Subject: kick-off for a backward-curved centrifugal fan with built-in EC drive

Builders of air handling units want to vary the air flow without buying and wiring a separate inverter. They need a free-running backward-curved centrifugal fan (no scroll) with its electronically commutated motor and its drive in one unit. We expect to sell 20,000 a year.

**Duty**
- 4,000 m³/h at 350 Pa static, running all year.
- 400 V three-phase supply; input no more than 1.2 kW.
- 30,000 hours without touching the bearings.
- Balance to ISO 21940 G 6.3. The wheel must survive 1.2 times rated speed.

**Surroundings**
- Damp air, -25 to +40 °C, IP55.
- Shaft level, or upright with the inlet facing down.

**Fit**
- It goes in through a 510 mm square door, and is no longer than 320 mm along the axis.
- One fitter lifts it: 12 kg at most.
- The customer's inlet nozzle is 286 mm across outside and reaches 5 mm into the wheel. Keep 2 to 4 mm of running gap.
- The customer's bracket holds the fan from the rear by six M6 screws on a 185 mm circle, at 43, 88 and 122 degrees to either side of the cable side. They enter 9 to 20 mm deep. The bracket also has four 4 mm locating holes on that circle, at 36 and 109 degrees to either side.
- Three cables (mains, alarm, control) enter through M20 x 1.5 glands. An installer who opens the terminals must not be able to reach the drive.

**Cost and shop**
- Works cost: aim for 210 euros.
- We make fans and motors. We don't pay for slides in moulds or dies, and our tumbling barrel takes nothing over 300 mm across.

The designer's answer:

**What the air asks of the wheel**

The 286 mm nozzle fixes the inlet: a 292 mm throat leaves 3 mm all round. At 4,000 m³/h (1.11 m³/s) the air passes it at 16.6 m/s.

A 400 mm wheel would leave only 54 mm between throat and rim for turning the air. A 500 mm wheel would pass the 510 mm door with 5 mm a side, too little for a person carrying it. I take 450 mm nominal, 454 mm over the rims.

The blades end at 222 mm radius at the back plate and about 204 mm at the front. At 1,550 rpm their mean tip speed is 35 m/s. They end at about 25 degrees to the tangent, so the air's swirl is about 21 m/s and the ideal pressure rise is 1.2 x 35 x 21 = 880 Pa. Slip, losses and the discarded outlet velocity come off that. 350 Pa static looks reachable, but only a test can prove it.

I rate the motor at 5.4 N m. At 162 rad/s that is 875 W at the shaft, for about 1 kW of input.

**Where the motor goes**

The wheel alone is 207 mm deep. A standard 1.1 kW motor behind it adds some 250 mm and breaks the 320 mm limit. So the motor sits inside the wheel, with its rotor outside its stator. The wheel bolts straight to the rotor, and the magnets are pressed against the steel bell by their own rotation, so they need no sleeve.

The fixed parts hang on one stator flange: a tube carries core and bearings, the rear face takes the bracket, and the electronics sit behind. Overall length is 285 mm.

**Ferrite is strong enough**

The gap surface is 56 mm in radius and 60 mm long. 5.4 N m there is a mean shear of about 4.6 kPa, which ferrite gives easily. Neodymium would shorten the motor, but the motor already lies in the wheel's depth, so the saving buys nothing. The cost target decides for ten ferrite magnets.

The core has twelve teeth of electrical steel, insulated by 0.3 mm of epoxy, and stands 0.8 mm from the magnets. The 0.67 mm wire carries 2.08 A, or 5.9 A/mm². That is high for a closed motor, so a thermal switch sits on one coil. It only guards the winding: a heat run at rated load in 40 °C air must show that the coils stay below its 150 °C.

**A wheel one person can lift**

Both plates and the six blades are 2 mm soft-annealed aluminium 5083, about 2.3 kg. Steel of 1.2 mm would weigh about 4.0 kg and take the fan past 12 kg.

Each blade is a single curve of 210 mm radius with four tabs in each plate, welded outside the air passage. Riveting would need feet folded along a curve. The plates are blanked, drawn and pierced. They are too wide for the tumbling barrel, so a router chamfers their rims.

The wheel centres on a 145.9 mm spigot and is held by six M5 screws. One stands 15 degrees out of step, so a balanced wheel goes back in one position only. Clips on the back plate's rim correct the balance.

**Thrust, weight and bearings**

With the damper shut I expect about 700 Pa. On the throat's 0.067 m² that is 47 N toward the inlet; I design for 60 N. The rotor with wheel weighs about 5.7 kg, or 56 N.

A wave spring preloads the front bearing with 150 N in the same direction as the thrust, so the thrust can't unload it. The rear bearing, a 6204, is held both ways. Upright it carries 150 + 60 + 56 = 266 N. The equivalent load is about 500 N against a rating of 12.7 kN, so fatigue life is about 176,000 hours. Grease will set the real life.

The core is pressed on the rear 32 mm of its seat only. The tube is relieved to 51.7 mm further forward, so that the press fit doesn't close the front bearing's bore.

**Keeping water out and heat moving**

The bell's mouth runs in a groove of the flange, 1.2 to 1.5 mm from the outer skirt. With the inlet down, condensate leaves by four holes in the bell's floor. With the shaft level, it can run between the magnets to the mouth.

A ring with 24 vanes on the rotor blows air over the flange, which takes heat from the winding and from the power module on its machined pad. The vanes end at 88.5 mm radius, 1 mm inside the bracket's screws.

The five leads pass the flange through a silicone grommet, whose 1.4 mm bores grip 1.7 mm leads. An O-ring seals the electronics housing, squeezed from 2.5 to 1.9 mm. Foam seals the terminal lid, squeezed from 3 to 2 mm by metal stops.

**Terminals apart from the drive**

A single open box would be cheaper, but puts the installer's fingers beside live parts. Instead, the window under the lid opens on a moulded tray with a bay for each cable. Only the terminals, the earth boss and one board screw come through the floor of the bays.

**Tools that open straight**

Flange, housing and lid are die-cast aluminium; tray, cooling ring, end plates, connection ring and lead clip are moulded polyamide. 20,000 a year pays for those tools. All are shaped to be drawn along the axis, so the sideways gland holes are machined.

The bell is deep-drawn, then bored for the magnets after welding. The rotor flange's seat is turned after welding too. Bearings, circlips, springs, screws, seal ring, glands, balance clips, power module and thermal switch are bought.

**Order of assembly**

1. Stand the blades in the back plate, add the cover plate and weld.
2. Weld hub and flange to the bell, machine and paint; add shaft, magnets, cooling ring and front bearing.
3. Wind the core, push in the slot wedges, fit connection ring and switch, and varnish. Thread the leads through the grommet.
4. Press the core on the flange, then fit spring, rear bearing and its circlip. Slide in the rotor and lock it with the outer shaft circlip.
5. Fit liner, board, tray and lead clip, then housing, glands and lid.
6. Screw on the wheel, balance and test.

**Check against the brief**

- Air duty, input power and running on 400 V: to be tested.
- Door: met, 455 mm over the balance clips. Length: met, 285 mm.
- Mass: met by calculation, 10.8 kg (wheel 2.3, rotor 3.4, stator and electronics 5.1).
- Nozzle gap: 3 mm when the nozzle is centred, so its offset and the welded wheel's run-out may take 1 mm together. Not shown until that run-out is measured.
- Bracket: met; four 3.5 mm pips on the flange enter its locating holes. A screw 20 mm deep ends 2.5 mm above the cooling ring's deck.
- Glands: met, but the wall gives only about 4.7 mm of thread, three turns, so installers must not overtighten.
- Access to the drive: met; the tray leaves 0.4 mm round the terminals and 0.5 mm under the window's edge, too little for a finger.
- IP55, corrosion in damp air, -25 to +40 °C and draining in both positions: to be tested.
- 30,000 hours: bearing fatigue met; grease to be tested.
- Balance: to be tested. G 6.3 allows 0.039 mm x 5.7 kg = 220 g mm. The spigot's 0.1 mm of play can shift a refitted 2.3 kg wheel by 230 g mm, so a wheel that has been off needs rebalancing. Clips on one rim can't correct a couple between the plates; if a two-plane measurement finds too much, the cover plate's rim needs clips too.
- Overspeed: not shown yet, and the main risk. I estimate 76 MPa beside the tabs at rated speed, so 109 MPa at 1.2 times. Welding would soften 5052 sheet there to a yield point of perhaps 90 MPa, too little. Soft-annealed 5083 weighs the same and keeps about 125 MPa beside a weld. That leaves only 15% in hand on an estimated stress, so before release the stress at the tabs' notches must be calculated, with fatigue from starts, and a wheel must also survive a spin test at 1.2 times rated speed. If the sum fails, the blades need longer tabs or thicker sheet.
- No slides, and nothing over 300 mm in the barrel: met.
- Works cost: not costed; parts, labour and tools must be added up against the 210 euros before tools are ordered. Ferrite magnets and tools without slides serve it.

design.py (build123d, millimetres) builds the pieces and their assembly, and ends with product, the parts list, where each made piece names the folder of its shop programs. Its other words: bodies: what moves as one, the first standing still; joins: how the copies of a body hold; joints: a tree, each at 0 in the pose drawn; flexible: thin and springy; springs: their two ends; order: each copy with the way it comes from, and how far; show: about six seconds of the product at work; stands: false if it is held, hung or bolted down; mounted: what a wall, door or bench holds; part_of: the larger machine; in_place: wound, tied or threaded where it sits; yearly: how many are made in a year; spec: the ratings, loads, sizes and flows of such a product; harnesses: wires and cables with their ends, holds and runs, cut to length; tolerances: datums, sizes and fits that matter, by piece. Part 1 of 2:

FILE: design.py
"""EC backward-curved centrifugal fan. Pieces are built about the motor's axis z: z = 0 is the back plate's outer face, +z points to the electronics."""
import math
from functools import cache

from build123d import *


# Wheel
wheel_r, sheet, lip = 227, 2, 7
edge_break = 0.3  # on the trimmed rims and the inlet
dish_r, dish_depth, dish_slope = 114.5, 6, 7.5
cover_z = -133
throat_r, throat_z, inlet_z, inlet_bend = 146, -160, -200, 45
blades, blade_phase, blade_lean = 6, 51, 5
blade_centre, blade_r = (-57, -76), 210
blade_foot, blade_top = (-31, 28.5), (-14.5, 15)  # trailing and leading edge, in degrees of the arc
tab_angles, tab_length, slot_size = (-24.75, -8.25, 8.25, 24.75), 16, (18, 2.8, 0.8)
tab_head, tab_proud = (21, 8.5, 0.9), 4
cover_tabs, cover_slot = (-12, -4.5, 3, 11), (18, 3.2, 1)
wide_clip, narrow_clip = (158, 14), (201, 7)  # angle, width
# Rotor
bell_r, bell_wall, bell_mouth, bell_floor, bell_corner = 65, 4, 16, -78, 12
bell_stock = 0.5  # bored out for the magnets after welding
drains, drain_r, drain_d = 4, 50, 4.5  # for condensate, in the bell's floor
ring_r, ring_thick, bolt_r, wheel_screws, ring_screws = 92, 5, 82, 6, 3
wheel_bore, wheel_play, index_angle = 146, 0.1, 15  # one screw stands out of step, so that the balanced wheel fits one way only
vanes, vane_base, vane_top, vane_r = 24, 3.5, 10.5, 88.5  # they end inside the mounting bolts
poles, pole_arc, magnet_length, air_gap, glue_gap = 10, 32, 64, 0.8, 0.05
hub_d, hub_spigot, hub_nose, hub_top, hub_fit = 36, 30, 26, -66, 0.04
shaft_d, shaft_ends, shaft_groove = 20, (-83, 23), (19, 1.3)  # grooves to DIN 471
waist_d, waist_ends = 19.6, (-45, 0)  # relieved between the bearing seats
# Stator
teeth, core_r, core_top, core_length, core_fit = 12, 56, -2, 60, 0.08
yoke_x, shoe_x, tooth_w, slot_mouth = 33, 52, 8, 3
shell_end, shell_collar, peg_r, peg_d, peg_play = 3, 8, 30.8, 2.5, 0.3
core_coat = 0.3  # fluid-bed epoxy, seamless over slots, shoes and end faces: it insulates the winding from the steel
wedge_thick, wedge_half, wedge_length = 0.8, 6, 78
coil_ends, needle_lane = (33.8, 50.7), 2
switch_size, switch_x, switch_tooth = (8, 4), 46.5, 4
tube_d, tube_end, lip_z, lip_d = 52, -64, -37, 34
seat_z, pilot_d = -34, 51.7  # the core grips only behind seat_z, so that it doesn't close the front bearing's bore
key_w, key_x = 4, 25
front_d, front_w, front_z = 42, 12, -59  # ISO 15 bearing 6004
rear_d, rear_w, rear_z, shoulder_d = 47, 14, 5, 41  # ISO 15 bearing 6204
bore_groove, mouth_d = (49.5, 1.85), 47.2  # DIN 472
flange_r, face_z, flange_thick, rib_z = 100, 25, 4.5, 13
skirt_z = 6
rib_angles = (9, 27, 43, 63, 76, 88, 105, 122, 136, 150, 170)
mount_r, mount_angles, pip_angles, dimple_angles, drain_angle = 92.5, (43, 88, 122), (36, 109), (94,), -15
reliefs, relief_z = ((-26, 26), (66, 83), (-83, -66)), 24.2
seal_r, seal_cord, seal_groove = 81.25, 2.5, (3.4, 1.9)
stock, gate_x = 0.3, -98  # on cast faces that are machined; the flat for the gate
# Press fits, and their limits under and over the size as drawn
front_fit, rear_fit = 0.006, 0.02  # the front bearing on the shaft, the rear one in the tube
journal_limits, rear_bore_limits = (-0.004, 0.005), (-0.013, 0.012)  # 20 k5 in front and 20 j5 behind; 47 N7
hub_limits = (-0.005, 0.008)  # the shaft's end: 20 s6 in the hub's H7
core_limits, tube_limits = (-0.04, 0.04), (-0.01, 0.01)  # the core's bore, and its seat on the tube
# Electronics
motor_phase = -15
case_r, case_top, crown_r, shoulder_z, wall = 82, 85, 66, 81.5, 3
foot_r, foot_thick, ear_r, ear_angles = 84.5, 4, 88, (54, 150)
bay_z, flat_x, pad_x, pad_half = 37, 69.5, 76.5, 13.5
gland_pitch, gland_z, gland_seat, gland_wall = 29, 56, 27, 5.5
fin_x, fin_pitch, fin_gap, fin_start, fin_root, fin_floor = -16.25, 8.5, 5.5, -17, -64, 73
lid_x, lid_half, lid_splay, ledge_z, lid_thread = 7, 58, 15, 72, 11
lid_screws = [(x, side * y, z) for x, y, z in ((13, 44, 82), (62, 44, 78)) for side in (1, -1)]
name_field, dimple = (16.5, 26, -40.5, 40.5, 1.5), (-7.75, -9)
gasket_thick, gasket_gap, gasket_w = 3, 2, 6
board_r, board_z, board_thick, board_x, board_y = 75, 35, 1.6, 61, -56.5
tray_screws = [(47, 51), (54, 0), (47, -51)]
board_screws = tray_screws + [(-32, -51), (-52, 46)]
earth_at, earth_z = (54, -23), 39
tray_x, tray_half, tray_wall, tray_floor, tray_fillet = 27.5, 44.5, 1.8, 1.5, 0.8
terminal_x, terminals = (29, 43), ((-30, 24.8), (0, 17.3), (30, 27.3))  # middle and length: mains, alarm, control
module_at, module_size, module_holes, module_rows, module_z = (-24, 44), (36, 23, 3.1), 32, 30, 26.5
module_pad, module_boss_z = (42, 18), 16.5  # the pad is narrower than the module, to keep 3 mm from its legs
motor_pins = [(-38.6 + 7.62 * k, 19.5) for k in range(3)]
switch_pins = [(-49 + 2.5 * k, 37.5) for k in range(2)]
liner_thick = 0.5
# Wiring
phases = {"U": (8, 7, 2, 1), "V": (10, 9, 4, 3), "W": (12, 11, 6, 5)}  # teeth in series from lead to star point, wound + - - + (V: - + + -)
phase_amps, switch_amps = 2.08, 0.0015
pair_r, pair_length = 38, 15  # the wire from a coil to its neighbour
tail_lengths = ((38, 96, 29), (84, 102, 68), (121, 108, 112))  # each phase's start, link and finish
tail_slot, tail_gate, tail_rise, tail_window = 1.4, 2.5, 7, 13.5  # a tail's window: its width, and in degrees where it starts, where the tail rises, and where it ends
deck_r, deck_lift, deck_thick, deck_fillet, lane_wall, lane_depth = 54.5, 0.5, 1.2, 0.6, 1, 3  # the connection ring
link_walls, lead_walls = (33, 35.5, 38, 40.5), (53.1, 48.9, 44.7)  # each phase has a narrow lane for its links and a wide one for its lead
splice_d, splice_angle, star_angle, star_r, star_bay = 3.2, 198, -11, 36.5, (-29, 16)  # the crimps, over their sleeves
bridge_angle, tunnel_d = 173, 2  # for leads of 1.7
switch_exits = [(x, 3.7, 2.5) for x in (-1.5, 1.5)]
lead_lengths = {"U": (44, 24), "V": (39, 27), "W": (39, 29), "GND": (28, 30), "HOT": (30, 26)}  # to the grommet, and on to the clip
phase_arch, switch_arch, arch_top = 62, 35, (-46, 29, 71)  # from the clip to the plugs, long enough to draw them
lead_r, lead_angle, lead_d, lead_draft = 50.5, 155, 14.8, 5  # the flange's cored opening: the thermal switch's plug passes it
grommet_bore, grommet_circle, grommet_rim, grommet_squeeze = 1.4, 3.8, (17, 2), 0.4
cradle_d, cradle_wall = 12.8, 1.5
lead_notch, notch_w = (-59, 31), 10
eye_x, eye_face, eye_height, eye_mouth = -59.5, -62.7, 6, 1.5  # the lead clip
phase_eye, switch_eye = (29, 3.6), (33.3, 3)  # y and bore

flange_z = face_z - flange_thick
ring_top, ring_bore = ring_thick - dish_depth, 2 * (bell_r + bell_wall) + 0.2
core_mid = core_top - core_length / 2
magnet_z = core_mid - magnet_length / 2
clip_z, hub_seat_z, spring_z = rear_z + rear_w, front_z - 0.5, front_z + front_w
groove_zs = (clip_z, rear_z - shaft_groove[1])
lid_z, board_top = ledge_z + gasket_gap, board_z + board_thick
coil_eye = (tooth_w + 2 * core_coat, core_length + 2 * shell_end)
tooth_pitch, collar_z = 360 / teeth, core_top + shell_end + shell_collar
deck_z = collar_z + deck_lift + deck_thick
link_lanes, lead_lanes = ([(a + b) / 2 for a, b in zip(walls, walls[1:])] for walls in (link_walls, lead_walls + link_walls[-1:]))


def polar(r, angle):
    return r * math.cos(math.radians(angle)), r * math.sin(math.radians(angle))


def both_sides(r, angles):
    return [polar(r, side * a) for a in angles for side in (1, -1)]


wheel_holes = [polar(bolt_r, (k + 0.5) * 360 / wheel_screws + index_angle * (k == 2)) for k in range(wheel_screws)]
drain_holes = [polar(drain_r, k * 360 / drains) for k in range(drains)]
pegs = [polar(peg_r, k * 120) for k in range(3)]
ring_holes = [polar(bolt_r, k * 360 / ring_screws) for k in range(ring_screws)]
mount_holes, ear_holes = both_sides(mount_r, mount_angles), both_sides(ear_r, ear_angles)
module_screws = [(module_at[0] + side * module_holes / 2, module_at[1]) for side in (1, -1)]
lead_place = Rot(0, 0, lead_angle) * Pos(lead_r, 0)
lead_bores = [polar(grommet_circle, 18 + 72 * k) for k in range(5)]  # U, V, W and the thermal switch's two
# Where the wire leaves each coil for the connection ring: tooth, radius, and which way round it runs
tails = {f"{phase}{k + 1}": tail for (phase, coils), link, lead in zip(phases.items(), link_lanes, lead_lanes)
         for k, tail in enumerate(zip(coils, (lead - 0.5, link, link, link), (-1, -1, 1, -1)))}
gland_ports = [(flat_x, -gland_pitch), (pad_x, 0), (flat_x, gland_pitch)]


def outline(*corners):
    """A closed outline; a third number rounds that corner."""
    area = sum(a[0] * b[1] - a[1] * b[0] for a, b in zip(corners, corners[1:] + corners[:1]))
    with BuildSketch() as plan:
        Polygon(*[c[:2] for c in corners[::1 if area > 0 else -1]], align=None)
        for x, y, radius in (c for c in corners if len(c) == 3):
            fillet(plan.vertices().sort_by_distance((x, y, 0))[0], radius)
    return plan.sketch


def box_plan(x0, x1, y0, y1, radius):
    return outline((x0, y0, radius), (x1, y0, radius), (x1, y1, radius), (x0, y1, radius))


def turned(*corners):
    """An outline of (r, z), revolved about z."""
    with BuildPart() as body:
        with BuildSketch(Plane.XZ):
            add(outline(*corners))
        revolve(axis=Axis.Z)
    return body.part


def drafted(plan, z0, z1, draft=0):
    """A plan at z0, drawn to z1 and narrowing on the way."""
    with BuildPart() as body:
        with BuildSketch(Plane.XY.offset(z0)):
            add(plan)
        extrude(amount=z1 - z0, taper=draft)
    return body.part


def post(d, z0, z1, draft=0):
    """A round boss or hole, d across at z0."""
    return turned((0, z0), (d / 2, z0), (d / 2 - abs(z1 - z0) * math.tan(math.radians(draft)), z1), (0, z1))


def ring(inner_d, outer_d, z0, z1):
    return turned((inner_d / 2, z0), (outer_d / 2, z0), (outer_d / 2, z1), (inner_d / 2, z1))


def far_side(line, thick):
    """The other face of a sheet that lies to the right of a line of corners."""
    ways = [(Vector(*b[:2]) - Vector(*a[:2])).normalized() for a, b in zip(line, line[1:])]
    corners = []
    for corner, a, b in zip(line, ways[:1] + ways, ways + ways[-1:]):
        at = Vector(*corner[:2]) + (a + b).cross(Vector(0, 0, thick)) / (1 + a.dot(b))
        corners.append((at.X, at.Y, *(r + thick * math.copysign(1, a.cross(b).Z) for r in corner[2:])))
    return corners


def pressed(line, thick):
    return turned(*line, *far_side(line, thick)[::-1])


back_line = [(wheel_bore / 2, -dish_depth), (dish_r, -dish_depth, 5), (dish_r + dish_slope, 0, 7), (wheel_r - sheet, 0, 3), (wheel_r - sheet, lip)]
cover_line = [(throat_r, inlet_z), (throat_r, throat_z, inlet_bend), (wheel_r, cover_z, 5), (wheel_r, cover_z - lip - 1)]
bell_line = [(hub_spigot / 2 + 0.1, bell_floor), (bell_r - bell_stock, bell_floor, bell_corner), (bell_r - bell_stock, bell_mouth)]
blade_axis = Pos(*blade_centre, -sheet / 2) * Rot(0, -blade_lean, 0)
blade_places = [Rot(0, 0, blade_phase + k * 360 / blades) for k in range(blades)]


def on_blade(angle, z=0):
    """A place on the blade's arc at height z, with x along the arc, toward the trailing edge."""
    (x, y), (cos, sin) = polar(blade_r, angle), polar(1, blade_lean)
    return Pos(*blade_centre) * Pos((x - (z + sheet / 2) * sin) / cos, y) * Rot(0, 0, angle - 90)


@cache
def cover_shell():
    return pressed(cover_line, sheet)


def on_cover(angle, past=0):
    """The y and z at which the blade's outer face meets the cover plate."""
    way = (blade_axis * Pos(*polar(blade_r + sheet / 2, angle)) * Rot(180, 0, 0))
    hit = cover_shell().find_intersection_points(Axis(way))[0][0]
    return hit.Y, hit.Z - past


def tabbed_blade(proud):
    """The blade as formed, its back tabs standing proud of the plate."""
    half = math.degrees(tab_length / 2 / blade_r)
    with BuildPart() as part:
        with BuildSketch(Plane.YZ):
            with BuildLine():
                top = Spline([on_cover(blade_top[0] + (blade_top[1] - blade_top[0]) * k / 8) for k in range(9)])
                Polyline(top @ 0, *[(on_blade(a).position.Y, -sheet) for a in blade_foot], top @ 1)
            make_face()
            for a in tab_angles:
                add(box_plan(on_blade(a - half).position.Y, on_blade(a + half).position.Y, -3 * sheet, proud, 1))
            for a in cover_tabs:
                add(outline(on_cover(a - half, -3), on_cover(a + half, -3), (*on_cover(a + half, sheet + 2.5), 1), (*on_cover(a - half, sheet + 2.5), 1)))
        extrude(amount=wheel_r, dir=(1, 0, 0))
        add(blade_axis * ring(2 * blade_r - sheet, 2 * blade_r + sheet, -wheel_r, 40), mode=Mode.INTERSECT)
    return part.part


def make_blade():
    with BuildPart() as head:  # each tab is welded over to an oval head with a crater at its outer end
        with BuildSketch():
            SlotOverall(*tab_head[:2])
        extrude(amount=tab_head[2])
        fillet(head.edges().group_by(Axis.Z)[-1], 0.8)
        with Locations(((tab_head[0] - tab_head[1]) / 2, 0, tab_head[2] + 4.5)):
            Sphere(5, mode=Mode.SUBTRACT)
    with BuildPart() as part:
        add(tabbed_blade(0.2))
        add([on_blade(a) * head.part for a in tab_angles])
    return part.part


def back_slots():
    return [place * on_blade(a, -sheet / 2) for place in blade_places for a in tab_angles]


def cover_slots():
    return [place * on_blade(a, on_cover(a, sheet)[1]) for a in cover_tabs for place in blade_places]


def make_back_plate():
    with BuildPart() as part:
        add(pressed(back_line, sheet))
        chamfer(part.edges().group_by(Axis.Z)[-1], edge_break)
        with BuildSketch():
            with Locations(back_slots()):
                RectangleRounded(*slot_size)
            with Locations(wheel_holes):
                Circle(5.5 / 2)
        extrude(amount=-dish_depth - sheet, mode=Mode.SUBTRACT)
    return part.part


def make_cover_plate():
    with BuildPart() as part:
        add(cover_shell())
        chamfer(part.faces().filter_by(GeomType.PLANE).edges(), edge_break)
        with BuildSketch():
            with Locations(cover_slots()):
                RectangleRounded(*cover_slot)
        extrude(amount=inlet_z, mode=Mode.SUBTRACT)
    return part.part


def make_clip(width):
    """A balance clip that straddles the back plate's rim."""
    with BuildPart() as part:
        with BuildSketch(Plane.XZ):
            outer, inner = wheel_r - 0.1, wheel_r - sheet + 0.1
            legs = [(outer, 0), (outer, lip, 0.2), (inner, lip, 0.2), (inner, 0.1, 3), (inner - 7, 0.1)]
            add(outline(*legs, *far_side(legs, 0.8)[::-1]))
        revolve(axis=Axis.Z, revolution_arc=math.degrees(width / wheel_r))
    return part.part.rotate(Axis.Z, -math.degrees(width / wheel_r) / 2)


def make_bell():
    with BuildPart() as part:
        add(pressed(bell_line, bell_wall + bell_stock))
        add(post(2 * bell_r, magnet_z, bell_mouth), mode=Mode.SUBTRACT)  # the magnets stand on its step
        with Locations(drain_holes):
            Hole(drain_d / 2)
    return part.part


def make_rotor_flange():
    with BuildPart() as part:
        add(ring(ring_bore, 2 * ring_r, -dish_depth, ring_top))
        add(ring(ring_bore, wheel_bore - wheel_play, -dish_depth - sheet, -dish_depth))  # centres the wheel
        with Locations(wheel_holes):
            Hole(5 / 2)
        with Locations(ring_holes):
            Hole(4 / 2)
    return part.part


def make_hub():
    bore, end = shaft_d / 2, shaft_ends[0]
    return turned((bore, end), (hub_spigot / 2, end), (hub_spigot / 2, bell_floor), (hub_d / 2, bell_floor), (hub_d / 2, hub_top - 1), (hub_d / 2 - 1, hub_top),
                  (hub_nose / 2, hub_top), (hub_nose / 2, front_z), (bore + 0.5, front_z), (bore, front_z - 0.5))


def make_shaft():
    with BuildPart() as part:
        add([post(shaft_d, *shaft_ends), post(shaft_d + front_fit, hub_seat_z, waist_ends[0] + 1), post(shaft_d + hub_fit, shaft_ends[0], hub_seat_z)])
        circles = part.edges().filter_by(GeomType.CIRCLE).sort_by(Axis.Z)
        chamfer([circles[0], circles[-1]], 1)
        add(post(3.5, shaft_ends[1], shaft_ends[1] - 3, 30), mode=Mode.SUBTRACT)  # centre hole
        add([ring(shaft_groove[0], shaft_d + 1, z, z + shaft_groove[1]) for z in groove_zs], mode=Mode.SUBTRACT)
        add(turned((shaft_d / 2 + 0.2, waist_ends[0] - 1), (waist_d / 2, waist_ends[0] + 1), (waist_d / 2, waist_ends[1] - 1), (shaft_d / 2 + 0.2, waist_ends[1] + 1)), mode=Mode.SUBTRACT)
    return part.part


def make_magnet(allow=0):
    with BuildPart() as part:
        with BuildSketch():
            Circle(bell_r - glue_gap + allow)
            Circle(core_r + air_gap - allow, mode=Mode.SUBTRACT)
            Polygon((0, 0), polar(2 * bell_r, -pole_arc / 2), polar(2 * bell_r, pole_arc / 2), align=None, mode=Mode.INTERSECT)
        extrude(amount=magnet_length / 2, both=True)
        chamfer(part.edges().filter_by(Axis.Z), 0.8)
    return part.part


def make_cooling_ring():
    inner, deck = bell_r + bell_wall + 6, ring_top + vane_base
    with BuildPart() as part:
        add(ring(2 * inner, 2 * ring_r, ring_top, deck))
        with PolarLocations(0, vanes, 180 / vanes):
            add(drafted(box_plan(inner + 1, vane_r, -1, 1, 0.8), deck, vane_top, 1))
        with Locations(wheel_holes):  # collars over the wheel screws
            add(post(2 * (vane_r - bolt_r), deck, vane_top, 1))
            add(post(9.5, vane_top, deck, 1), mode=Mode.SUBTRACT)
            Hole(6 / 2)
        with Locations(ring_holes):
            Hole(4.5 / 2)
    return part.part


def slot_side(inset=0):
    """Half of the slot between two teeth, about x: its root, two corners and its tip."""
    half, ends = 180 / teeth, (yoke_x + inset, shoe_x - inset)
    corners = [tuple(Vector(x, tooth_w / 2 + inset).rotate(Axis.Z, -half))[:2] for x in ends]
    root, tip = ((x / polar(1, half)[0], 0) for x in ends)
    return root, *corners, tip


def slot_plan(inset=0):
    root, *corners, tip = slot_side(inset)
    return outline(root, *corners, tip, *[(x, -y) for x, y in corners[::-1]])


def under_shoe(inset, y):
    """The place behind a tooth's shoe that lies y beside the slot's middle."""
    return slot_side(inset)[-1][0] - abs(y) * math.tan(math.pi / teeth), y


def make_core():
    with BuildPart() as part:
        with BuildSketch():
            Circle(core_r)
            Circle((tube_d - core_fit) / 2, mode=Mode.SUBTRACT)
            add(box_plan(key_x, yoke_x, -key_w / 2, key_w / 2, 0.3))
            with PolarLocations(0, teeth, 180 / teeth):
                add(slot_plan(), mode=Mode.SUBTRACT)
            with PolarLocations(shoe_x, teeth, 180 / teeth):
                Rectangle(12, slot_mouth, mode=Mode.SUBTRACT)
            with Locations(pegs):
                Circle(peg_d / 2, mode=Mode.SUBTRACT)
        extrude(amount=core_length / 2, both=True)
    return part.part


def make_insulator():
    """An end plate that lifts the wire over the edges of the coated core; z = 0 lies on the core's end face."""
    top = shell_end + shell_collar
    with BuildPart() as part:
        with BuildSketch():
            Circle(core_r - 0.5)
            Circle(peg_r - 1.5, mode=Mode.SUBTRACT)
            with PolarLocations(0, teeth, 180 / teeth):
                add(slot_plan(core_coat), mode=Mode.SUBTRACT)
            with PolarLocations(shoe_x, teeth, 180 / teeth):
                Rectangle(12, slot_mouth, mode=Mode.SUBTRACT)
        extrude(amount=shell_end)
        add(turned((yoke_x - 2.2, shell_end), (yoke_x, shell_end), (yoke_x - 0.2, top), (yoke_x - 2, top)))
        with PolarLocations(0, teeth):
            add(drafted(box_plan(shoe_x + 0.2, shoe_x + 2.2, -10, 10, 0.5), shell_end, top, 1))
        with Locations(pegs):
            add(post(peg_d - peg_play, 0, -3, 1))
    return part.part


def wedge_corners():
    """A tee: its wings shut the slot behind the shoes, its web parts the two coils."""
    back, web = core_coat, wedge_thick / 2
    half = [under_shoe(back, wedge_half), under_shoe(back + wedge_thick, wedge_half), under_shoe(back + wedge_thick, web), (slot_side(back)[0][0] + 0.2, web)]
    return [under_shoe(back, 0), *half, *[(x, -y) for x, y in half[::-1]]]


def make_slot_wedge():
    return drafted(outline(*wedge_corners()), -wedge_length / 2, wedge_length / 2)


def coil_build(x):
    return x * math.tan(math.pi / teeth) - needle_lane / 2 / math.cos(math.pi / teeth) - coil_eye[0] / 2


def make_coil():
    with BuildPart() as part:
        for x in coil_ends:
            with BuildSketch(Plane.YZ.offset(x)):
                RectangleRounded(*(size + 2 * coil_build(x) for size in coil_eye), coil_build(x) + 0.5)
        loft()
        with BuildSketch(Plane.YZ):
            Rectangle(*coil_eye)
        extrude(amount=core_r, mode=Mode.SUBTRACT)
    return part.part


def sector(start, end, *corners):
    """An outline of (r, z), revolved about z from one angle to another."""
    with BuildPart() as body:
        with BuildSketch(Plane.XZ.rotated((0, 0, start))):
            add(outline(*corners))
        revolve(axis=Axis.Z, revolution_arc=end - start)
    return body.part


def lead_bridge():
    """The leads pass under it, so that a pull on them doesn't lift the splices out of their lanes."""
    return Rot(0, 0, bridge_angle) * drafted(box_plan(link_walls[-1], deck_r - 0.1, -1.5, 1.5, 0.6), deck_z - deck_thick, deck_z + tunnel_d + deck_thick, 4)


def lead_tunnels():
    """The three ways under the connection ring's bridge, cored through its deck."""
    with BuildPart() as part:
        with BuildSketch(Plane.XZ.rotated((0, 0, bridge_angle))):
            with Locations([(r, collar_z) for r in lead_lanes]):
                SlotOverall(2 * (deck_z + tunnel_d - collar_z), tunnel_d, rotation=90)
        extrude(amount=3, both=True)
        add(lead_bridge(), mode=Mode.INTERSECT)
    return part.part


def deck_wall(r, thick, top):
    """The section of a wall on the connection ring, rounded at its root and its crest."""
    root, crest, foot = thick / 2, thick / 2 - 0.05, thick / 2 + deck_fillet + 0.1
    half = [(foot, deck_z - deck_thick / 2), (foot, deck_z), (root, deck_z, deck_fillet), (crest, top, 0.3)]
    return [(r + side * x, *rest) for side in (1, -1) for x, *rest in half[::side]]


def make_connection_ring():
    """It lies on the rear insulator, keeps the phases' wires apart, seats the splices and the thermal switch, and carries the grommet."""
    under, top, inner = deck_z - deck_thick, deck_z + lane_depth, yoke_x - 2.5
    all_round, past_star = (0, 360), (star_bay[1], star_bay[0] + 360)
    arcs = [all_round, past_star, past_star, all_round, *[(bridge_angle, coils[0] * tooth_pitch + 5) for coils in phases.values()]]
    with BuildPart() as part:
        add(turned((inner, collar_z), (yoke_x - 0.2, collar_z), (yoke_x + 0.2, under, deck_fillet), (shoe_x + 0.4, under, deck_fillet),
                   (shoe_x + 0.7, collar_z), (deck_r, collar_z), (deck_r, deck_z), (inner, deck_z)))
        with PolarLocations(0, 3, tooth_pitch / 2):  # keys between the insulator's flanges
            add(drafted(box_plan(shoe_x + 0.8, deck_r - 0.2, -3.8, 3.8, 0.5), collar_z, collar_z - 1.7, 10))
        add([sector(*arc, *deck_wall(r, lane_wall, top)) for r, arc in zip(link_walls + lead_walls, arcs)])
        for r0, r1 in ((link_walls[0], star_r - splice_d / 2), (star_r + splice_d / 2, link_walls[-1])):  # jaws for the star point
            add(sector(star_angle - 1, star_angle + 1, (r0, deck_z), (r1, deck_z), (r1, top), (r0, top)))
        add(lead_bridge())
        add(lead_tunnels(), mode=Mode.SUBTRACT)
        with Locations(lead_place):  # the cradle pushes the grommet home as the core is pressed on
            add(post(cradle_d + 2 * cradle_wall + 1.6, under, deck_z))
            add([sector(a - 28, a + 28, *deck_wall((cradle_d + cradle_wall) / 2, cradle_wall, flange_z - grommet_rim[1])) for a in (0, 180)])
        for tooth, r, side in tails.values():  # a window for each tail; those of the links open into the bore, so that their loops go in uncut
            angle, r0, r1 = tooth * tooth_pitch, r - tail_slot / 2, r + tail_slot / 2
            add(sector(*sorted((angle - side * tail_gate, angle + side * tail_window)), (r0, under), (r1, under), (r1, top), (r0, top)), mode=Mode.SUBTRACT)
            if r in link_lanes:
                add(sector(angle - tail_gate, angle + tail_gate, (inner - 1, collar_z), (r, collar_z), (r, top), (inner - 1, top)), mode=Mode.SUBTRACT)
        with BuildSketch(Plane.XY.offset(under)):
            with PolarLocations(switch_x, 3, tooth_pitch, 3 * tooth_pitch):  # for air and varnish
                RectangleRounded(9, 17, 2)
            with PolarLocations(switch_x - 0.5, 1, switch_tooth * tooth_pitch):  # for the thermal switch and its leads
                Circle(switch_size[0] / 2 + 0.6)
                add(box_plan(-3, 3, 0, 11, 1))
        extrude(amount=top - under, mode=Mode.SUBTRACT)
    return part.part


def make_grommet():
    """Drawn free: the flange's cone and the five leads squeeze it. z = 0 lies on the flange's inner face."""
    root, (rim_d, rim_thick) = lead_d / 2 + grommet_squeeze, grommet_rim
    tip = root - flange_thick * math.tan(math.radians(lead_draft))
    with BuildPart() as part:
        add(turned((0, -rim_thick - 1), (cradle_d / 2 - 0.3, -rim_thick - 1), (cradle_d / 2 + 0.2, -rim_thick - 0.6), (cradle_d / 2 + 0.2, -rim_thick), (rim_d / 2, -rim_thick), (rim_d / 2, 0),
                   (root, 0), (tip, flange_thick, 1), (tip - 0.8, flange_thick + 1), (0, flange_thick + 1)))
        with Locations(lead_bores):
            Hole(grommet_bore / 2)
    return part.part


def lead_opening():
    return lead_place * post(lead_d, flange_z, face_z, lead_draft)


# The tube as cast, cored from both ends to the lip that seats the wave spring; then its two seats as bored
rear_core = [(rear_d / 2 - stock, face_z), (rear_d / 2 - 0.7, rear_z + stock), (shoulder_d / 2, rear_z + stock), (shoulder_d / 2 - 0.7, lip_z + 3), (lip_d / 2 + 0.2, lip_z + 3), (lip_d / 2, lip_z)]
front_core = [(front_d / 2 - 0.7, lip_z), (front_d / 2 - stock, tube_end + 2), (front_d / 2 + 0.7, tube_end)]
rear_seat = [(mouth_d / 2 + 0.5, face_z), (mouth_d / 2, face_z - 1), (mouth_d / 2, clip_z), ((rear_d - rear_fit) / 2, clip_z - 1), ((rear_d - rear_fit) / 2, rear_z)]
front_seat = [(front_d / 2, spring_z + 2), (front_d / 2, tube_end)]


def bore(line):
    return turned((0, line[0][1]), *line, (0, line[-1][1]))


@cache
def face_hollows():
    """What is sunk into the mounting face: the seal's groove, reliefs between the bolting pads, two dimples and a drain."""
    half, floor = seal_groove[0] / 2, face_z - seal_groove[1]
    with BuildPart() as part:
        add(turned((seal_r + half + 0.1, face_z), (seal_r + half - 0.1, floor), (seal_r - half + 0.1, floor), (seal_r - half - 0.1, face_z)))
        for start, end in reliefs:
            add(drafted(outline((0, 0), polar(115, start), polar(115, end)), relief_z, face_z) - post(2 * foot_r + 3, 0, case_top))
        with Locations(both_sides(mount_r, dimple_angles)):
            add(post(10, face_z, face_z - 1.5, 10))
        with Locations(Rot(0, 0, drain_angle)):
            add(drafted(box_plan(92, 97.5, -5, 5, 2.5), face_z, flange_z, 5))
    return part.part


def module_plan(grow=0):
    x, y = (size / 2 + grow for size in module_pad)
    return box_plan(-x, x, -y, y, 3)


bosses = [(board_screws, board_z), ([earth_at], earth_z)]


@cache
def flange_casting():
    skirt = bell_r + bell_wall + 1.5
    with BuildPart() as part:
        add(turned(*rear_core, *front_core, (tube_d / 2 + stock, tube_end), (tube_d / 2 + 1, core_top - stock), (28.5, core_top - stock), (29, flange_z, 3),
                   (bell_r - 4.5, flange_z, 1), (bell_r - 4, rib_z), (bell_r - 2, rib_z), (bell_r - 1.5, flange_z, 1),  # labyrinth
                   (skirt - 0.5, flange_z, 1), (skirt, skirt_z), (skirt + 2.5, skirt_z), (skirt + 3, flange_z, 1),
                   (flange_r - 0.3, flange_z), (flange_r, relief_z), (flange_r - 0.1, face_z),
                   (case_r - wall - 0.2, face_z), (case_r - wall - 0.5, face_z + 2.5), (case_r - wall - 2.5, face_z + 2.5), (case_r - wall - 2.8, face_z)))
        with Locations([Rot(0, 0, side * a) for a in rib_angles for side in (1, -1)]):
            add(drafted(box_plan(skirt + 1, flange_r - 1, -1.5, 1.5, 1.2), flange_z + 1, rib_z, 3))
        with Locations(mount_holes):
            add(post(12.5, flange_z + 1, rib_z + 0.5, 3))
            add(post(4.5, rib_z, face_z - 2, 2.5), mode=Mode.SUBTRACT)
        with Locations(ear_holes):
            add(post(9.5, flange_z + 1, rib_z + 0.5, 3))
            add(post(3.1, rib_z, face_z - 3, 2), mode=Mode.SUBTRACT)
        with Locations(both_sides(mount_r, pip_angles)):
            add(post(3.5, face_z, face_z + 2, 10))
        add([face_hollows(), lead_opening()], mode=Mode.SUBTRACT)
        for places, top in bosses:
            with Locations(places):
                add(post(9, face_z, top + stock, 2))
                add(post(3.1, top + stock, top - 8.5, 2), mode=Mode.SUBTRACT)
        with Locations(module_at):
            add(drafted(module_plan(), face_z, module_z + stock, 5))
        with Locations(module_screws):
            add(post(7.5, flange_z + 1, module_boss_z, 3))
        add(drafted(box_plan(key_x - 0.8, 31, -key_w / 2 - 0.8, key_w / 2 + 0.8, 0.4), tube_end, core_top + 0.5, 0.5), mode=Mode.SUBTRACT)  # keyway
        add(drafted(box_plan(gate_x - 9, gate_x, -30, 30, 1), face_z, rib_z, -0.5), mode=Mode.SUBTRACT)  # flat for the gate
    return part.part


# Places, size, mouth and end of the threads; those under the board are blind
flange_threads = [(mount_holes, 6, face_z, rib_z - 2), (ear_holes, 4, face_z, rib_z - 2), *[(places, 4, top, top - 10) for places, top in bosses], (module_screws, 3, module_z, module_z - 6)]


def make_stator_flange():
    with BuildPart() as part:
        add(flange_casting())
        add(turned((pilot_d / 2 - 0.5, tube_end), (pilot_d / 2, tube_end + 1.5), (pilot_d / 2, seat_z - 1.5), (tube_d / 2, seat_z),
                   (tube_d / 2, core_top), (tube_d, core_top), (tube_d, tube_end)), mode=Mode.SUBTRACT)
        add([bore(rear_seat), bore(front_seat), post(bore_groove[0], clip_z, clip_z + bore_groove[1])], mode=Mode.SUBTRACT)
        with Locations(module_at):
            add(drafted(module_plan(1), module_z, module_z + 1), mode=Mode.SUBTRACT)
        for places, top in bosses:  # faced in one setting with the module's pad
            with Locations(places):
                add(post(10, top, top + 1), mode=Mode.SUBTRACT)
        for places, d, mouth, end in flange_threads:
            with Locations(places):
                add(post(d, mouth, end), mode=Mode.SUBTRACT)
    return part.part


def flats(inset=0):
    """What lies outside the three stepped gland faces."""
    half = [(pad_x - inset, pad_half - inset / 2, 1.5), (flat_x - inset, pad_half + 2.5 - inset / 2, 1.5), (flat_x - inset, 70), (110, 70)]
    return outline(*half, *[(x, -y, *r) for x, y, *r in half[::-1]])


def lid_wedge(grow=0):
    half = [(lid_x - grow, lid_half + grow * 0.8, 4), (110, lid_half + grow * 0.8 + (110 - lid_x + grow) * math.tan(math.radians(lid_splay)))]
    return outline(*half, *[(x, -y, *r) for x, y, *r in half[::-1]])


@cache
def case_outside():
    """The outer form that housing and lid share."""
    with BuildPart() as part:
        add(turned((0, face_z), (case_r, face_z), (case_r - 1.2, shoulder_z - 2, 2), (crown_r + 1.5, shoulder_z, 1), (crown_r, case_top, 1.5), (0, case_top)))
        add(drafted(flats(), case_top, bay_z, 1), mode=Mode.SUBTRACT)
    return part.part


def case_inside():
    return turned((0, face_z), (case_r - wall, face_z), (case_r - wall - 1.3, shoulder_z - 1.7 - wall, 1.5), (crown_r - 1, shoulder_z - wall, 1.5), (crown_r - 3, case_top - wall, 1.5), (0, case_top - wall))


def gasket_plan(inset=0):
    with BuildSketch() as plan:
        Circle(case_r - 1.3 - inset)
        add(lid_wedge(-inset), mode=Mode.INTERSECT)
        add(flats(inset), mode=Mode.SUBTRACT)
    return plan.sketch


def window_plan():
    with BuildSketch() as plan:
        add(gasket_plan(gasket_w))
        with Locations([at[:2] for at in lid_screws]):
            Circle(7.5, mode=Mode.SUBTRACT)
    return plan.sketch.faces().sort_by(SortBy.AREA)[-1]


def tray_plan(grow=0):
    return box_plan(tray_x - grow, 100, -tray_half - grow, tray_half + grow, 0.8 + grow)


@cache
def housing_room():
    """The room inside the housing; the window under the lid opens on the terminal tray alone."""
    with BuildPart() as part:
        add(case_inside())
        add(drafted(flats(gland_wall), case_top, bay_z - wall, 1.5), mode=Mode.SUBTRACT)
        add(drafted(lid_wedge(wall + 0.5), case_top, ledge_z - wall, 3), mode=Mode.SUBTRACT)
        add(drafted(box_plan(fin_x - 6.5, lid_x, -100, fin_start + wall + 0.5, 3), case_top, fin_floor - wall, 3), mode=Mode.SUBTRACT)
        add(drafted(outline((-46, -90), (-33, fin_root + 7.5, 3), (-20, fin_root + 3.5, 9), (7, fin_root + 3.5, 3), (7, -90)), case_top, bay_z - wall, 1.5), mode=Mode.SUBTRACT)
        with Locations([at[:2] for at in lid_screws]):
            add(post(10, ledge_z, ledge_z - lid_thread - 4.5, 3), mode=Mode.SUBTRACT)
        add(drafted(window_plan() & tray_plan(), ledge_z - wall, ledge_z, 3))
    return part.part


@cache
def housing_casting():
    with BuildPart() as bays:
        with Locations([(fin_x + k * fin_pitch, 0) for k in range(3)]):
            add(drafted(box_plan(-fin_gap / 2, fin_gap / 2, -100, fin_start, 2), case_top, bay_z, 1.2))
        add(drafted(box_plan(-30, 15, fin_root - 1, 0, 1), face_z, fin_floor, 1.2), mode=Mode.SUBTRACT)
        edge = fin_x - fin_pitch + fin_gap / 2
        add(drafted(outline((-43, -90), (-31, fin_root + 4, 2), (edge, fin_root + 1, 2), (edge, -90)), case_top, bay_z, 1.2))
    with BuildPart() as part:
        add(case_outside())
        add([bays.part, drafted(lid_wedge(0.8), case_top, ledge_z, 2)], mode=Mode.SUBTRACT)
        add(turned((0, face_z), (foot_r, face_z), (foot_r - 0.3, face_z + foot_thick, 1), (0, face_z + foot_thick)))
        with Locations([Rot(0, 0, side * a) for a in ear_angles for side in (1, -1)]):
            add(drafted(outline((76, -22), (ear_r + 6, -4, 6), (ear_r + 6, 4, 6), (76, 22)), face_z, face_z + foot_thick, 3))
        add(drafted(box_plan(-foot_r - 0.5, -78, -21, 21, 2), face_z, face_z + foot_thick, 1.5))  # pad for the gate
        add(housing_room(), mode=Mode.SUBTRACT)
        with Locations(dimple):
            add(post(3, case_top, case_top - 0.5, 30), mode=Mode.SUBTRACT)
        with Locations(ear_holes):
            add(post(5, face_z + foot_thick, face_z, 3), mode=Mode.SUBTRACT)
    return part.part


def gland_place(x, y):
    return Pos(x, y, gland_z) * Rot(0, 90, 0)


def make_housing():
    with BuildPart() as part:
        add(housing_casting())
        with Locations([gland_place(*at) for at in gland_ports]):  # EN 60423 M20 x 1.5, spot-faced
            add([post(gland_seat, 0, 12), post(20, 0, -gland_wall - 4)], mode=Mode.SUBTRACT)
        with Locations([at[:2] for at in lid_screws]):
            add(post(4, ledge_z, ledge_z - lid_thread), mode=Mode.SUBTRACT)
    return part.part


@cache
def lid_hollow():
    with BuildPart() as hollow:
        add(case_inside() & drafted(lid_wedge(-wall - 0.5), lid_z, case_top, 3))
        add(drafted(flats(wall + 0.5), case_top, lid_z, 3), mode=Mode.SUBTRACT)
        with Locations([at[:2] for at in lid_screws]):
            add(post(14, case_top, lid_z, 3), mode=Mode.SUBTRACT)
    return hollow.part


def make_lid():
    with BuildPart() as part:
        add(case_outside() & drafted(lid_wedge(), lid_z, case_top + 1, 1.5))
        add([lid_hollow(), drafted(box_plan(*name_field), case_top, case_top - 0.5, 15)], mode=Mode.SUBTRACT)
        for x, y, z in lid_screws:
            with Locations((x, y)):
                add(post(7, lid_z, ledge_z, 5))  # stops the squeeze of the gasket
                add([post(9.5, case_top, z, 3), post(5.2, z, lid_z, 2), post(4.6, lid_z, ledge_z, 0)], mode=Mode.SUBTRACT)
    return part.part


def make_gasket():
    with BuildPart() as part:
        with BuildSketch() as plan:
            add(gasket_plan())
            add(window_plan(), mode=Mode.SUBTRACT)
            for x, y, _ in lid_screws:
                with Locations((x, y)):
                    SlotCenterPoint((-4, 0) if x < 40 else polar(4, math.copysign(35, y)), (0, 0), 7.4, mode=Mode.SUBTRACT)
        extrude(amount=gasket_thick)
    return part.part


def round_foot(body, radius):
    return body.fillet(radius, body.edges().group_by(Axis.Z)[0])


def make_tray():
    """It shuts the terminals off from the drive, in a bay each for mains, alarm and control."""
    floor, top, part_y = board_top + tray_floor, ledge_z - wall - 0.5, gland_pitch / 2
    with BuildSketch() as plan:
        Circle(case_r - wall - 1.7)
        add(tray_plan(tray_wall), mode=Mode.INTERSECT)
        add(flats(gland_wall), mode=Mode.SUBTRACT)
    with BuildPart() as part:
        add(drafted(plan.sketch & box_plan(0, flat_x - gland_wall - 0.2, -50, 50, 1), floor, top, 0.5))
        edges = (-tray_half - tray_wall / 2, -part_y, part_y, tray_half + tray_wall / 2)
        for y0, y1 in zip(edges, edges[1:]):
            add(round_foot(drafted(box_plan(tray_x, 100, y0 + tray_wall / 2, y1 - tray_wall / 2, 1.2), floor, top, -0.5), tray_fillet), mode=Mode.SUBTRACT)
        with Locations([at[:2] for at in lid_screws[2:]]):  # room for the housing's bosses
            add(drafted(box_plan(-5.6, 9, -9, 9, 1), ledge_z - lid_thread - 5.2, top, -1), mode=Mode.SUBTRACT)
        add(drafted(plan.sketch, board_top, floor) & round_foot(drafted(tray_plan(tray_wall), board_top, top), tray_floor))
        with BuildSketch(Plane.XY.offset(board_top)):
            for x, y in tray_screws[::2]:
                SlotCenterPoint((x, 0.9 * y), (x, y), 11)
        extrude(amount=tray_floor)
        with BuildSketch(Plane.XY.offset(board_top)):
            for y, length in terminals:
                add(box_plan(terminal_x[0] - 0.4, terminal_x[1] + 0.4, y - length / 2 - 0.4, y + length / 2 + 0.4, 0.3))
            with Locations(tray_screws):
                Circle(4.5 / 2)
            with Locations(earth_at):
                Circle(9 / 2)
        extrude(amount=tray_floor + tray_fillet, mode=Mode.SUBTRACT)
    return part.part


def make_liner():
    """It also shuts the bearing's bore off from the electronics."""
    with BuildPart() as part:
        with BuildSketch():
            Circle(case_r - wall - 3.5)
            with Locations(board_screws + [earth_at]):
                Circle(5, mode=Mode.SUBTRACT)
            with Locations(lead_place):
                Circle(lead_d / 2 + 0.6, mode=Mode.SUBTRACT)
            with Locations(module_at):
                add(module_plan(0.5), mode=Mode.SUBTRACT)
        extrude(amount=liner_thick)
    return part.part


def make_board():
    with BuildPart() as part:
        with BuildSketch():
            Circle(board_r)
            add(outline((-80, board_y), (board_x, board_y), (board_x, 80), (-80, 80)), mode=Mode.INTERSECT)
            with Locations(board_screws):
                Circle(4.3 / 2, mode=Mode.SUBTRACT)
            with Locations(module_screws):  # for the screwdriver
                Circle(6.4 / 2, mode=Mode.SUBTRACT)
            with Locations(earth_at):
                SlotCenterPoint((10, 0), (0, 0), 11, mode=Mode.SUBTRACT)
            with Locations(lead_notch):
                SlotCenterPoint((-10, 0), (0, 0), notch_w, mode=Mode.SUBTRACT)
        extrude(amount=board_thick)
    return part.part


def make_lead_clip():
    """It lies under a board screw and lines the board's notch; the leads snap into its two eyes one by one. z = 0 is the board's top."""
    (x, y), (screw_x, screw_y), ear, half = lead_notch, board_screws[-1], 4.5, eye_mouth / 2
    with BuildPart() as part:
        with BuildSketch():
            add(outline((eye_face, y - 5.6, 0.5), (x + 6, y - 5.6, 0.5), (x + 6, screw_y - ear, 1), (screw_x + ear, screw_y - ear, 4),
                        (screw_x + ear, screw_y + ear, 4), (screw_x - ear / 2, screw_y + ear, 4), (eye_face, y + 9, 4)))
            with Locations((screw_x, screw_y)):
                Circle(4.5 / 2, mode=Mode.SUBTRACT)
        extrude(amount=tray_floor)
        with BuildSketch():
            with Locations(lead_notch):
                SlotCenterPoint((-10, 0), (0, 0), notch_w - 0.4)
                SlotCenterPoint((-10, 0), (0, 0), notch_w - 2, mode=Mode.SUBTRACT)
            split(bisect_by=Plane.YZ.offset(eye_face))
        extrude(amount=-board_thick - 0.4)
        add(drafted(outline((eye_face, y - 5.2, 0.6), (eye_x + 3.2, y - 5.2, 3), (eye_x + 3.2, y + 5.2, 3), (eye_face, y + 5.2, 0.6)), tray_floor, eye_height, 1))
        for eye_y, d in (phase_eye, switch_eye):
            mouth = [(0, half), (eye_face - eye_x + 0.8, half), (eye_face - eye_x - 0.4, half + 0.7)]
            with Locations((eye_x, eye_y)):
                add(bore([(d / 2, 0), (d / 2 + 0.05, eye_height - 0.8), (d / 2 + 0.2, eye_height)]), mode=Mode.SUBTRACT)
                add(drafted(outline(*mouth, *[(u, -v) for u, v in mouth[::-1]]), 0, eye_height, -0.5), mode=Mode.SUBTRACT)
    return part.part


# Bought parts
def make_module():
    length, width, thick = module_size
    with BuildPart() as part:
        Box(length, width, thick, align=(Align.CENTER, Align.CENTER, Align.MIN))
        with GridLocations(module_holes, 0, 2, 1):
            Hole(3.2 / 2)
        with BuildSketch(Plane.YZ):
            legs = [(width / 2 - 1, 2), (module_rows / 2 - 0.25, 2), (module_rows / 2 - 0.25, board_z - module_z)]
            add(outline(*legs, *far_side(legs, 0.5)[::-1]))
            mirror(about=Plane.YZ)
        extrude(amount=length / 2 - 2, both=True)
    return part.part


def make_gland():
    with BuildPart() as part:
        add(turned((6.5, -8), (10, -8), (10, 0), (13.2, 0), (13.2, 4), (10, 4), (10, 6), (13.2, 6), (13.2, 14), (11.5, 15), (11.5, 22, 6), (4, 22), (4, 20.5), (0, 20.5), (0, 10), (6.5, 10)))
        with BuildSketch():
            RegularPolygon(12, 6, major_radius=False)
        extrude(amount=30, both=True, mode=Mode.INTERSECT)
    return part.part


def make_screw(d, length):
    """ISO 7045 pan head screw."""
    head, high = {3: (5.6, 2.4), 4: (8, 3.1), 5: (9.5, 3.7)}[d]
    with BuildPart() as part:
        add(turned((0, -length), (d / 2, -length), (d / 2, 0), (head / 2, 0), (head / 2, high, high * 0.6), (0, high)))
        with BuildSketch(Plane.XY.offset(high)):
            Rectangle(d, d / 4)
            Rectangle(d / 4, d)
        extrude(amount=-high / 2, mode=Mode.SUBTRACT)
    return part.part


def make_circlip(groove_d, free_d, thick):
    """It lies in its groove and tapers toward its gap."""
    with BuildPart() as part:
        with BuildSketch():
            for d, mode in zip(sorted((groove_d, free_d), reverse=True), (Mode.ADD, Mode.SUBTRACT)):
                with Locations(((groove_d - d) / 6, 0)):
                    Circle(d / 2, mode=mode)
            Rectangle(groove_d, groove_d / 6, align=(Align.MIN, Align.CENTER), mode=Mode.SUBTRACT)
        extrude(amount=thick)
    return part.part


def make_bearing(outer_d, width):
    """ISO 15 ball bearing: the inner ring, and the outer ring with its two seals."""
    inner, outer = (shaft_d + 0.32 * (outer_d - shaft_d)) / 2, (outer_d - 0.32 * (outer_d - shaft_d)) / 2
    side = [(inner + 0.05, 0.3), (outer, 0.3), (outer, 0), (outer_d / 2, 0)]
    return ring(shaft_d, 2 * inner, 0, width), turned(*side, *[(r, width - z) for r, z in side[::-1]])

def make_wave_spring(turns=4, strip=0.6, half=9.5):
    """Crest to crest, drawn 0.2 into the bearing that it presses."""
    pitch = (lip_z - spring_z + 0.2) / turns
    with BuildPart() as part:
        with BuildSketch(Plane.XZ):
            for turn in range(turns):
                line = [(half * k + side, turn * pitch - 0.2 + (pitch - strip) * ((k + turn) % 2)) for k in range(-3, 4) for side in (-1, 1)]
                add(outline(*line, *[(x, z + strip) for x, z in line[::-1]]))
        extrude(amount=front_d, both=True)
        add(ring(lip_d + 1, front_d - 2, -1, 2 * turns * pitch), mode=Mode.INTERSECT)
    return part.part


def make_seal():
    return Torus(seal_r, seal_cord / 2)


axis_z = wheel_r
rotor = Pos(0, 0, axis_z) * Rot(90, 0, 0)
stator = rotor * Rot(0, 0, motor_phase)
slot_places = [Pos(0, 0, core_mid) * Rot(0, 0, (k + 0.5) * 360 / teeth) for k in range(teeth)]
switch_place = Rot(0, 0, switch_tooth * 360 / teeth) * Pos(switch_x, 0, core_top + shell_end + coil_build(switch_x)) * Rot(0, -180 / teeth, 0)

if __name__ == "__main__":
    blade, magnet, coil, insulator, gland = make_blade(), make_magnet(), make_coil(), make_insulator(), make_gland()
    (front_inner, front_outer), (rear_inner, rear_outer) = make_bearing(front_d, front_w), make_bearing(rear_d, rear_w)
    slot_wedge, shaft_circlip = make_slot_wedge(), make_circlip(shaft_groove[0], 23, 1.2)
    m3x8, m4x8, m4x10, m4x12, m4x16, m5x8 = (make_screw(*size) for size in ((3, 8), (4, 8), (4, 10), (4, 12), (4, 16), (5, 8)))
    assembly = Compound(children=[
        stator * make_stator_flange(),  # Stator flange-1
        stator * Pos(0, 0, core_mid) * make_core(),  # Core-1
        stator * Pos(0, 0, core_top) * insulator,  # Insulator-1
        stator * Pos(0, 0, core_top - core_length) * Rot(180, 0, 0) * insulator,  # Insulator-2
        *[stator * Pos(0, 0, core_mid) * Rot(0, 0, k * 360 / teeth) * coil for k in range(teeth)],  # Coil
        *[stator * place * slot_wedge for place in slot_places],  # Slot wedge
        stator * make_connection_ring(),  # Connection ring-1
        stator * switch_place * post(switch_size[0], 0, switch_size[1]),  # Thermal switch-1
        stator * lead_place * Pos(0, 0, flange_z) * make_grommet(),  # Grommet-1
        stator * Pos(0, 0, spring_z) * make_wave_spring(),  # Wave spring-1
        stator * Pos(0, 0, front_z) * front_outer,  # Front bearing outer ring-1
        stator * Pos(0, 0, rear_z) * rear_outer,  # Rear bearing outer ring-1
        stator * Pos(0, 0, clip_z) * make_circlip(bore_groove[0], 42.5, 1.75),  # Bore circlip-1
        stator * Pos(0, 0, face_z) * make_liner(),  # Liner-1
        stator * Pos(*module_at, module_z) * make_module(),  # Power module-1
        *[stator * Pos(*at, module_z + module_size[2]) * m3x8 for at in module_screws],  # Module screw
        stator * Pos(0, 0, board_z) * make_board(),  # Board-1
        stator * make_tray(),  # Terminal tray-1
        stator * Pos(0, 0, board_top) * make_lead_clip(),  # Lead clip-1
        *[stator * Pos(*at, board_top + tray_floor * (at in tray_screws + board_screws[-1:])) * m4x10 for at in board_screws],  # Board screw
        stator * Pos(*earth_at, earth_z) * ring(4.3, 9, 0, 0.8),  # Earth washer-1
        stator * Pos(*earth_at, earth_z + 0.8) * ring(4.3, 9, 0, 0.5),  # Earth spring washer-1
        stator * Pos(*earth_at, earth_z + 1.3) * m4x8,  # Earth screw-1
        stator * Pos(0, 0, face_z - seal_groove[1] / 2) * make_seal(),  # Housing seal-1
        stator * make_housing(),  # Housing-1
        *[stator * Pos(*at, face_z + foot_thick) * m4x12 for at in ear_holes],  # Housing screw
        *[stator * gland_place(*at) * gland for at in gland_ports],  # Cable gland
        stator * Pos(0, 0, ledge_z) * make_gasket(),  # Lid gasket-1
        stator * make_lid(),  # Terminal lid-1
        *[stator * Pos(*at) * m4x16 for at in lid_screws],  # Lid screw
        rotor * make_bell(),  # Bell-1
        rotor * make_hub(),  # Hub-1
        rotor * make_rotor_flange(),  # Rotor flange-1
        rotor * make_shaft(),  # Shaft-1
        *[rotor * Pos(0, 0, core_mid) * Rot(0, 0, k * 360 / poles) * magnet for k in range(poles)],  # Magnet
        rotor * make_cooling_ring(),  # Cooling ring-1
        *[rotor * Pos(*at, ring_top + vane_base) * m4x8 for at in ring_holes],  # Ring screw
        rotor * Pos(0, 0, front_z) * front_inner,  # Front bearing inner ring-1
        rotor * Pos(0, 0, rear_z) * rear_inner,  # Rear bearing inner ring-1
        rotor * Pos(0, 0, clip_z) * shaft_circlip,  # Shaft circlip-1
        rotor * Pos(0, 0, groove_zs[1]) * Rot(0, 0, 180) * shaft_circlip,  # Shaft circlip-2
        rotor * make_back_plate(),  # Back plate-1
        *[rotor * place * blade for place in blade_places],  # Blade
        rotor * make_cover_plate(),  # Cover plate-1
        *[rotor * Pos(*at, -dish_depth - sheet) * Rot(180, 0, 0) * m5x8 for at in wheel_holes],  # Wheel screw
        rotor * Rot(0, 0, wide_clip[0]) * make_clip(wide_clip[1]),  # Wide balance clip-1
        rotor * Rot(0, 0, narrow_clip[0]) * make_clip(narrow_clip[1]),  # Narrow balance clip-1
    ])


def made(name, material, finish, **more):
    return {name: {"folder": name.lower().replace(" ", "_"), "material": material, "finish": finish, **more}}


def copies(name, count):
    return [f"{name}-{k + 1}" for k in range(count)]


def put(names, way, travel):
    return {"put": names, "from": way, "travel": travel}


def fit(d, z, limits):
    return {"at": [0, d / 2, z], "size": list(limits)}


def site(place, way="along", **more):
    """An end or hold at a place of the stator; the wire follows that place's z."""
    axis = (stator * place).z_axis
    return {"at": list(axis.position), way: list(axis.direction), **more}


def point(place):
    return site(place)["at"]


def in_lane(r, angle, lift=0.7):
    return Rot(0, 0, angle) * Pos(r, 0, deck_z + lift) * Rot(90, 0, 0)


def splice_place(lane):
    return in_lane(lane - 0.4, splice_angle, splice_d / 2)


def lane_run(tail, length, angle, end):
    """A tail, laid by hand along its lane as far as an angle, and varnished there."""
    tooth, r, _ = tails[tail]
    start = tooth * tooth_pitch - tail_rise
    steps = math.ceil((start - angle) / 10)
    return {"via": [tail, length, *[point(in_lane(r, start + (angle - start) * k / steps)) for k in range(steps + 1)], end], "dressed": True}


def coil_end(tooth, r, side, aside=0, lean=22):
    place = Rot(0, 0, tooth * tooth_pitch) * Pos(r, side * aside, core_top + shell_end + coil_build(r)) * Rot(-side * lean, 0, 0)
    return site(place, "out", on=f"Coil-{tooth % teeth + 1}", by="lead")


def enamelled(net, start, end):
    return [net, f"{start}.1", f"{end}.1", "0.35 mm2 enamel orange", phase_amps]


def harness(name, after, ends=(), holds=(), runs=()):
    return {"name": name, "after": after, "ends": dict(ends), "holds": dict(holds), "runs": list(runs), "wires": []}


def plug(reference):
    """It goes on after its leads have passed the grommet."""
    return {reference: {"board": "Board-1", "ref": reference, "after": "Board screw-5", "fitted_in_place": True}}


def in_grommet(k):
    return site(lead_place * Pos(*lead_bores[k], flange_z + (flange_thick - grommet_rim[1]) / 2), by="Grommet-1")


def in_clip(eye):
    return {"clip": site(Pos(eye_x, eye[0], board_top + eye_height / 2), by="Lead clip-1", after="Board screw-5")}


def coil_pairs():
    """The needle carries the wire over the slot from each coil to its neighbour."""
    loom = harness("Coil pairs", "Coil-1")
    for phase in phases:
        for a, b in ((f"{phase}1", f"{phase}2"), (f"{phase}3", f"{phase}4")):
            loom["ends"] |= {name: coil_end(tails[name][0], pair_r, side, aside=3, lean=50) for name, side in ((a, -1), (b, 1))}
            loom["runs"] += [{"via": [a, pair_length, b], "dressed": True}]
            loom["wires"] += [enamelled(a + b, a, b)]
    return loom


def winding_links():
    """Each phase is one uncut wire from its lead's splice, through two opposite pairs of coils, to the star point: a crimp under a shrink cap."""
    crimp = {"by": "splice", "after": "Connection ring-1"}
    loom = harness("Winding links", "Coil-1", {"star": site(in_lane(star_r, star_angle, splice_d / 2), **crimp)})
    for (phase, coils), lane, (start, link, finish) in zip(phases.items(), lead_lanes, tail_lengths):
        a, b, c, d = (f"{phase}{k}" for k in (1, 2, 3, 4))
        loom["ends"] |= {name: coil_end(*tails[name]) for name in (a, b, c, d)} | {phase: site(splice_place(lane), **crimp)}
        loom["runs"] += [lane_run(a, start, splice_angle + 18, phase), lane_run(b, link, coils[2] * tooth_pitch + tail_rise, c), lane_run(d, finish, star_bay[1] - 2, "star")]
        loom["wires"] += [enamelled(phase, a, phase), enamelled(b + c, b, c), enamelled("STARPOINT", d, "star")]
    return loom


def motor_leads():
    """Stranded leads, crimped to the phases' starts under shrink sleeves, end with ferrules in a Phoenix GMSTB 2,5/3-ST-7,62 plug (630 V, 12 A)."""
    arch = {"via": ["clip", phase_arch, point(Pos(arch_top)), "J4"], "cover": "ties"}
    loom = harness("Motor leads", "Grommet-1", plug("J4"), in_clip(phase_eye), [arch])
    for k, (phase, lane, colour) in enumerate(zip(phases, lead_lanes, ("black", "blue", "brown"))):
        splice, grommet, (inside, outside) = f"{phase} splice", f"{phase} grommet", lead_lengths[phase]
        under_bridge = [point(in_lane(lane, bridge_angle + side * 4, tunnel_d / 2)) for side in (1, -1)]
        loom["ends"][splice] = site(splice_place(lane) * Rot(180, 0, 0), by="splice", mates=f"Winding links.{phase}")
        loom["holds"][grommet] = in_grommet(k)
        loom["runs"] += [[splice, inside, *under_bridge, grommet, outside, "clip"]]
        loom["wires"] += [[phase, f"{splice}.1", f"J4.{k + 1}", f"AWG18 PTFE 600 V {colour}", phase_amps]]
    return loom
